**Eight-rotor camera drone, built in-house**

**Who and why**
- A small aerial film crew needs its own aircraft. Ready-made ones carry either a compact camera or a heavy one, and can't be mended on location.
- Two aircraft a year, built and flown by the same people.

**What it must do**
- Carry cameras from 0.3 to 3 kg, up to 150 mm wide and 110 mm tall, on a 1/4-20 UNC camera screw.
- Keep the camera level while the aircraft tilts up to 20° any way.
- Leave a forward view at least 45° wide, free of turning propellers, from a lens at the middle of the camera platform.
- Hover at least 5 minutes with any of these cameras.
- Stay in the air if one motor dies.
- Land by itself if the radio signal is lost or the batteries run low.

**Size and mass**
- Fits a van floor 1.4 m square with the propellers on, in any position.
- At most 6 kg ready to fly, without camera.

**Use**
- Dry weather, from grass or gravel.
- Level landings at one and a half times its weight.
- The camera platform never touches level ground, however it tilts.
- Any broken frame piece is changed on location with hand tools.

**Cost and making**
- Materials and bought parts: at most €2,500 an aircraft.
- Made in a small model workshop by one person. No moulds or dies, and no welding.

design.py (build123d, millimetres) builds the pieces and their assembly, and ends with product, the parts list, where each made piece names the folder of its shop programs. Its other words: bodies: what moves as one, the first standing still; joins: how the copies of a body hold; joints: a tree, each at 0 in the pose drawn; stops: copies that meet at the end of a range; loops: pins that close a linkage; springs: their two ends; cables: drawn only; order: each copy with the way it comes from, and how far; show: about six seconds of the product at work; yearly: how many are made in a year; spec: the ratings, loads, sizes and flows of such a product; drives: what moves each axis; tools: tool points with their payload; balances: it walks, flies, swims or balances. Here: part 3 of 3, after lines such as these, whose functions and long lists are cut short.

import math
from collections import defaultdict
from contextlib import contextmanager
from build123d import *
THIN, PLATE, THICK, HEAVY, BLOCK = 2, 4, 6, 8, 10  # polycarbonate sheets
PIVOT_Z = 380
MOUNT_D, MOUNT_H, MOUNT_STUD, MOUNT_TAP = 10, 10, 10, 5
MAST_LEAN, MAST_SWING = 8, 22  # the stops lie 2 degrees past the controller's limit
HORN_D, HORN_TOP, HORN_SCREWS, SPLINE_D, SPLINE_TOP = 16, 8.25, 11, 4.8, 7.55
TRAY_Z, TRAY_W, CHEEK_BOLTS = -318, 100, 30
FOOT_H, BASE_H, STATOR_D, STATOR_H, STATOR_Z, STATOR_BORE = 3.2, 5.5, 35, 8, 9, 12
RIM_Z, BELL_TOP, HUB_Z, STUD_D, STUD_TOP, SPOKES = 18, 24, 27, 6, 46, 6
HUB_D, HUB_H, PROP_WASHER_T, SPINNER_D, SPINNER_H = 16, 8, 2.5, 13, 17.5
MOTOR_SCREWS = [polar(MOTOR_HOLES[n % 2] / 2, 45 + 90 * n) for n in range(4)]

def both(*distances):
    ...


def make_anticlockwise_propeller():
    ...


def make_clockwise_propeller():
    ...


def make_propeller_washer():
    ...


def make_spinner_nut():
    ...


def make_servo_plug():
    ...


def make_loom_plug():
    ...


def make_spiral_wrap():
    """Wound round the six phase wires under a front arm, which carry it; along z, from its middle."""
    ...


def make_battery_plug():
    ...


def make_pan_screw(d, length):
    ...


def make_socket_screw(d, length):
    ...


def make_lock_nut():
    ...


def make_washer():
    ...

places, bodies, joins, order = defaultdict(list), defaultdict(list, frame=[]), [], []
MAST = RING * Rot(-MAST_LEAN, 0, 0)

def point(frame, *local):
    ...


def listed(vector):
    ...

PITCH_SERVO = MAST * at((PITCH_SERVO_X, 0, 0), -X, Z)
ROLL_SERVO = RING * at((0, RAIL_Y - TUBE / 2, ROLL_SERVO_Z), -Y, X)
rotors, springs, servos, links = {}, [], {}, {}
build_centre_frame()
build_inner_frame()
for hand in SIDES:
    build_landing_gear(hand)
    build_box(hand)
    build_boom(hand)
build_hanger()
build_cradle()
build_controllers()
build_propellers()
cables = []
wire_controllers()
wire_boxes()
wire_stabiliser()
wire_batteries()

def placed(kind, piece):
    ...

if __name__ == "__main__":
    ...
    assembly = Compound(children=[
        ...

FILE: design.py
        *placed("Clockwise propeller", make_clockwise_propeller()),  # Clockwise propeller
        *placed("Propeller washer", make_propeller_washer()),  # Propeller washer
        *placed("Left-hand spinner nut", make_spinner_nut()),  # Left-hand spinner nut
        *placed("Anticlockwise propeller", make_anticlockwise_propeller()),  # Anticlockwise propeller
        *placed("Spinner nut", make_spinner_nut()),  # Spinner nut
        *placed("Battery plug", make_battery_plug()),  # Battery plug
        *placed("Servo plug", make_servo_plug()),  # Servo plug
        *placed("Loom plug", make_loom_plug()),  # Loom plug
        *placed("Spiral wrap", make_spiral_wrap()),  # Spiral wrap
        *placed("Lock nut", make_lock_nut()),  # Lock nut
        *placed("Screw M2x4", make_pan_screw(2, 4)),  # Screw M2x4
        *placed("Screw M2x6", make_pan_screw(2, 6)),  # Screw M2x6
        *placed("Screw M2x8", make_pan_screw(2, 8)),  # Screw M2x8
        *placed("Screw M2x10", make_pan_screw(2, 10)),  # Screw M2x10
        *placed("Screw M3x10", make_pan_screw(3, 10)),  # Screw M3x10
        *placed("Screw M3x12", make_pan_screw(3, 12)),  # Screw M3x12
        *placed("Screw M3x14", make_pan_screw(3, 14)),  # Screw M3x14
        *placed("Screw M3x16", make_pan_screw(3, 16)),  # Screw M3x16
        *placed("Screw M3x18", make_pan_screw(3, 18)),  # Screw M3x18
        *placed("Screw M3x20", make_pan_screw(3, 20)),  # Screw M3x20
        *placed("Screw M3x25", make_pan_screw(3, 25)),  # Screw M3x25
        *placed("Screw M3x30", make_pan_screw(3, 30)),  # Screw M3x30
        *placed("Screw M3x35", make_pan_screw(3, 35)),  # Screw M3x35
        *placed("Screw M3x8", make_pan_screw(3, 8)),  # Screw M3x8
        *placed("Socket screw M2x12", make_socket_screw(2, 12)),  # Socket screw M2x12
        *placed("Socket screw M3x10", make_socket_screw(3, 10)),  # Socket screw M3x10
        *placed("Socket screw M3x20", make_socket_screw(3, 20)),  # Socket screw M3x20
        *placed("Socket screw M3x30", make_socket_screw(3, 30)),  # Socket screw M3x30
        *placed("Washer", make_washer()),  # Washer
    ])

TUBE_STOCK = {"material": "aluminium 6063-T6", "finish": "aluminium"}
CLEAR = {"material": "PC", "finish": "clear"}
MOTOR = "brushless outrunner motor 3508, 380 rpm/V, 22.2 V 14 A"
PROPELLER = "multirotor propeller 12 x 5.5, 8750 rpm at most"
SERVO = "metal-geared micro servo 23 x 12, 5 V 1 A, 0.3 N m, 0.06 s"
CONTROLLER = "brushless speed controller 40 A, 6S, in its sleeve"
RED = "#b5281c anodised aluminium"


def made(stock, *names):
    return {name: {"folder": name.lower().replace(" ", "_"), **stock} for name in names}


def bought(name, material, finish, grams, **more):
    return {"bought": name, "material": material, "finish": finish, "grams": grams, **more}


def thread(male, d, pitch, start, end, x=0, y=0):
    return {"male": male, "d": d, "pitch": pitch, "from": [x, y, start], "to": [x, y, end]}


SHOW = [(2, 0, 0, 1), (5, 16, 0, 0.9), (9, -16, 0, 1.2), (12, 0, 12, 0.9), (16, 0, -12, 1.2), (18, 0, 0, 0.8)]  # turns, pitch, roll, seconds
STANDARDS = {"Screw": "ISO7045", "Socket screw": "ISO4762"}
SCREWS = {kind: {"bought": f"{STANDARDS[family]} {size}"} for kind in places for family, _, size in [kind.rpartition(" ")] if family in STANDARDS}
SCREWS["Socket screw M2x12"]["finish"] = "blackened steel"

product = {
    "name": "V8 camera octocopter",
    "yearly": 2,
    "pieces": {
        **made(TUBE_STOCK, "Boom tube", "Front arm", "Rear arm", "Front cross tube", "Rear cross tube", "Side tube", "Front rail", "Rear rail", "Leg", "Skid core", "Post", "Upright",
               "Hanger bar", "Ring end bar", "Ring side bar", "Spring anchor", "Left cradle angle", "Right cradle angle", "Cradle stop", "Tray rail", "Tray side"),
        **made(CLEAR, "Front gusset A", "Front gusset B", "Rear gusset A", "Rear gusset B", "Motor plate", "Boom connector", "Box carrier", "Left box", "Right box", "Left box lid",
               "Right box lid", "Leg plate", "Leg brace", "Emblem plate", "Hanger plate", "Bearing block", "Pitch block", "Top clamp plate", "Clamp plate", "Pitch servo mount", "Roll servo mount",
               "Servo arm", "Board housing", "Housing lid", "Board guard", "Cradle deck", "Tray cheek", "Tray slat", "Camera slat", "Camera pad"),
        **made({"material": "aluminium 6061-T6", "finish": "aluminium"}, "Cradle saddle"),
        **made({"material": "brass C360", "finish": "brass"}, "Long spacer", "Short spacer"),
        **made({"material": "foam", "finish": "#77726f foam"}, "Skid sleeve"),
        **made({"material": "FR4", "finish": "green plastic"}, "Power board"),
        "Motor base": bought(MOTOR, "aluminium", RED, 12, threads=[thread(False, 3, 0.5, 0, BASE_H, x, y) for x, y in MOTOR_SCREWS]),
        "Motor stator": bought(MOTOR, "steel", "steel", 26),
        "Motor windings": bought(MOTOR, "copper", "copper", 19),
        "Motor magnet ring": bought(MOTOR, "steel", "blackened steel", 27),
        "Motor bell": bought(MOTOR, "aluminium", RED, 12, threads=[thread(True, STUD_D, 1, STUD_TOP, HUB_Z + HUB_H - 1)]),
        "Left-hand motor bell": bought(MOTOR, "aluminium", RED, 12, threads=[thread(True, STUD_D, 1, STUD_TOP, HUB_Z + HUB_H - 1)]),
        "Left-hand spinner nut": bought("spinner nut M6, left-hand thread", "aluminium", RED, 3, threads=[thread(False, STUD_D, 1, 0, 10)]),
        "Motor shaft": bought(MOTOR, "steel", "steel", 2.7),
        "Motor clip": bought(MOTOR, "steel", "blackened steel", 0.1),
        "Motor outer race": bought(MOTOR, "steel", "steel", 0.8),
        "Motor inner race": bought(MOTOR, "steel", "steel", 0.3),
        "Anticlockwise propeller": bought(f"{PROPELLER}, anticlockwise", "PA6-GF30", "#85827c plastic", 22),
        "Clockwise propeller": bought(f"{PROPELLER}, clockwise", "PA6-GF30", "#85827c plastic", 22),
        "Propeller washer": bought("propeller washer 6 x 17", "aluminium", RED, 1.2),
        "Spinner nut": bought("spinner nut M6", "aluminium", RED, 3, threads=[thread(False, STUD_D, 1, 0, 10)]),
        "Servo case": bought(SERVO, "aluminium", "aluminium", 19),
        "Servo output": bought(SERVO, "brass", "brass", 0.5, threads=[thread(False, 2, 0.4, SPLINE_TOP, SPLINE_TOP - 5)]),
        "Servo horn": bought("round servo horn 16, splined", "aluminium", "aluminium", 1, threads=[thread(False, 2, 0.4, HORN_TOP, HORN_TOP - 2.2, x) for x in both(HORN_SCREWS / 2)]),
        "Battery plug": bought("shrouded twin bullet plug and socket, 5 mm, 130 A", "PA6", "#d8352a plastic", 10),
        "Servo plug": bought("JR servo plug, 3 ways, 3 A", "PA6", "black plastic", 0.3),
        "Loom plug": bought("latching plug and socket, 8 ways", "PA6", "black plastic", 2.5),
        "Spiral wrap": bought("spiral cable wrap 10", "HDPE", "black plastic", 2, flexible=True),
        "Spring": bought("extension spring 0.9 x 5.5, free length 35, 2.5 N/mm", "spring steel", "steel", 2.1, flexible=True),
        "Rubber mount": bought("rubber bobbin mount 10 x 10, M3 stud and M3 socket", "rubber NR", "black rubber", 3,
                               threads=[thread(True, 3, 0.5, 0, -MOUNT_STUD), thread(False, 3, 0.5, MOUNT_H, MOUNT_H - MOUNT_TAP)]),
        "Leg cushion": bought("rubber buffer 25 x 10", "rubber NR", "black rubber", 5.5),
        "Bearing outer ring": {"bought": "BEARING 623"},
        "Bearing inner ring": {"bought": "BEARING 623"},
        "Stop sleeve": bought("nylon spacer 6 x 3.2 x 10", "PA6", "white plastic", 0.2),
        "Rubber washer": bought("rubber-faced steel washer 9 x 3.2 x 2", "steel", "black plastic", 0.5),
        "Speed controller": bought(CONTROLLER, "aluminium", "#b9b4aa paint", 30),
        "Controller sleeve": bought(CONTROLLER, "PVC", "clear", 2),
        "Flight controller": bought("flight controller with gyros, accelerometers and barometer, 8 motor outputs, 5 V 1.5 W", "FR4", "#3a3028 plastic", 25),
        "Radio receiver": bought("radio receiver, 8 channels on one serial lead, 5 V 0.1 W", "ABS", "#d8362e plastic", 14),
        "Regulator": bought("switching regulator for 6S, 30 V at most, to 5 V 5 A, with battery voltage output", "ABS", "black plastic", 18),
        "Satellite receiver": bought("satellite receiver with compass, 5 V 0.3 W", "FR4", "#d9c13a plastic", 12),
        "Stabiliser board": bought("stabiliser flight board with gyro and accelerometer, 5 V 0.3 W", "FR4", "#2f4034 plastic", 9),
        "Battery": bought("lithium polymer battery 3S 11.1 V 4000 mAh, 35 C, 140 A", "PVC", "#2a2a2e plastic", 286),
        "Battery strap": bought("hook-and-loop strap 50 x 400", "fabric", "black fabric", 7),
        "Frame tie": bought("cable tie 3.6 x 140", "PA6", "black plastic", 0.4, flexible=True),
        "Mast tie": bought("cable tie 3.6 x 100", "PA6", "black plastic", 0.4, flexible=True),

        "Boom tie": bought("cable tie 3.6 x 100", "PA6", "black plastic", 0.4, flexible=True),
        "Controller tie": bought("cable tie 3.6 x 200", "PA6", "black plastic", 0.6, flexible=True),
        **SCREWS,
        "Lock nut": {"bought": "ISO10511 M3"},
        "Washer": {"bought": "ISO7089 M3"},
    },
    "bodies": dict(bodies),
    "joins": joins,
    "joints": [
        *({"name": name, "type": "hinge", "on": "frame", "moves": name, "at": listed(rotor["at"].position), "axis": [0, 0, rotor["sense"]]} for name, rotor in rotors.items()),
        {"name": "roll", "type": "hinge", "on": "frame", "moves": "ring", "at": [0, 0, PIVOT_Z], "axis": [0, 1, 0], "range": [-MAST_SWING, MAST_SWING]},
        {"name": "pitch", "type": "hinge", "on": "ring", "moves": "mast", "at": [0, 0, PIVOT_Z], "axis": [1, 0, 0], "range": [MAST_LEAN - MAST_SWING, MAST_LEAN + MAST_SWING]},
        {"name": "roll servo", "type": "hinge", "on": "frame", "moves": "roll servo", "at": listed(ROLL_SERVO.position), "axis": [0, 1, 0], "range": [-MAST_SWING, MAST_SWING]},
        {"name": "pitch servo", "type": "hinge", "on": "mast", "moves": "pitch servo", "at": listed(PITCH_SERVO.position), "axis": [-1, 0, 0], "range": [MAST_LEAN - MAST_SWING, MAST_LEAN + MAST_SWING]},
        *({"name": f"{name} spring", "type": "hinge", "on": name, "moves": f"{name} spring", "at": eye, "axis": axis} for name, (eye, _, axis) in links.items()),
    ],
    "stops": [
        *({"joint": "roll", "at": angle, "between": ["Ring end bar-2", "Roll servo mount-1"]} for angle in both(MAST_SWING)),
        *({"joint": "pitch", "at": MAST_LEAN + angle, "between": ["Stop sleeve-1", "Pitch block-1"]} for angle in both(MAST_SWING)),
    ],
    "loops": [{"between": [f"{name} spring", "ring"], "at": eye, "axis": axis} for name, (_, eye, axis) in links.items()],
    "springs": springs,
    "drives": [
        *({"joint": name, "by": rotor["by"], "rated": 0.2, "peak": 0.32, "speed": 43200} for name, rotor in rotors.items()),
        *({"joint": name.split()[0], "by": parts, "rated": 0.3, "peak": 0.3, "speed": 100} for name, parts in servos.items()),
    ],
    # The servos level a mast that the packs balance, so the mast is set for each camera (its centre 50 over the pad):
    #   0.3 kg or none: as drawn.
    #   0.6 kg: mast pinned 45 higher.
    #   1.1 kg: mast 60 higher, cradle's underside 228 up the mast, just under the emblem plates.
    #   1.4 kg: the same with the emblem plates off and the cradle at the top, 310 up.
    #   3 kg: the same with two 8000 mAh packs of 0.65 kg, 46 high each, in the same straps: 604 kg mm above the pivot against 600 below.
    #   What is left over may be 40 kg mm, which takes half a servo's torque at 20 degrees.
    "tools": [{"on": "Camera slat-1", "at": listed(point(MAST, 0, 0, TRAY_Z + PLATE)), "payload_kg": 3}],
    "balances": True,
    # 22.2 V: two 3S packs (140 A), a plug each (130 A), in series by 10 AWG leads (140 A) to the power board (120 A).
    #   Full throttle takes 104 A (6,900 rpm, 16 N a rotor, 120 N in trim), and 112 A for some seconds on fresh packs.
    #   Hover takes 26 A with the light camera, and 56 A at 8.8 kg, with 3 kg and the large packs: 7 minutes in either case.
    #   Each motor (14 A at most) has a 20 A fuse on the board, a 16 AWG pair, a 40 A controller and three 18 AWG phases.
    #   A short in one blows its fuse. The other seven give 82 N in trim at worst (73 N at 21 V): they fly on with cameras to 1.4 kg,
    #   and with heavier ones can only bring the aircraft down. There is no main fuse, whose blowing would drop it.
    #   The controllers sense the rotors by their back voltage. There are no encoders, brakes or fans.
    # 5 V, 2.5 A: the regulator in the right box, behind a 2 A fuse on the board, supplies the flight controller beside it.
    #   Each of the flight controller's eight outputs has its own throttle lead to a controller; the left four pass the loom plug.
    #   Its other six sockets take the regulator (minus, 5 V, the packs' voltage), the radio receiver (minus, 5 V, all channels in series),
    #   the satellite receiver (minus, 5 V, position), its compass (minus, clock, data), and the stabiliser's two sleeved leads (supply; commands).
    #   The stabiliser board drives the roll and the pitch servo (1 A each, potentiometer inside) by a lead to each.
    # The packs have no guard of their own: the regulator reports their voltage, and the flight controller lands at 21 V.
    # Stop: disarming by radio stops the motors, a lost signal lands the aircraft, and pulling either plug cuts both rails.
    "cables": cables,
    "order": order,
    "show": [{"move": {**dict.fromkeys(rotors, 360 * turns), "pitch": MAST_LEAN + pitch, "roll": roll}, "seconds": seconds, "steady": True} for turns, pitch, roll, seconds in SHOW],
    "spec": {"grams": 4600, "volts": 22.2},
}
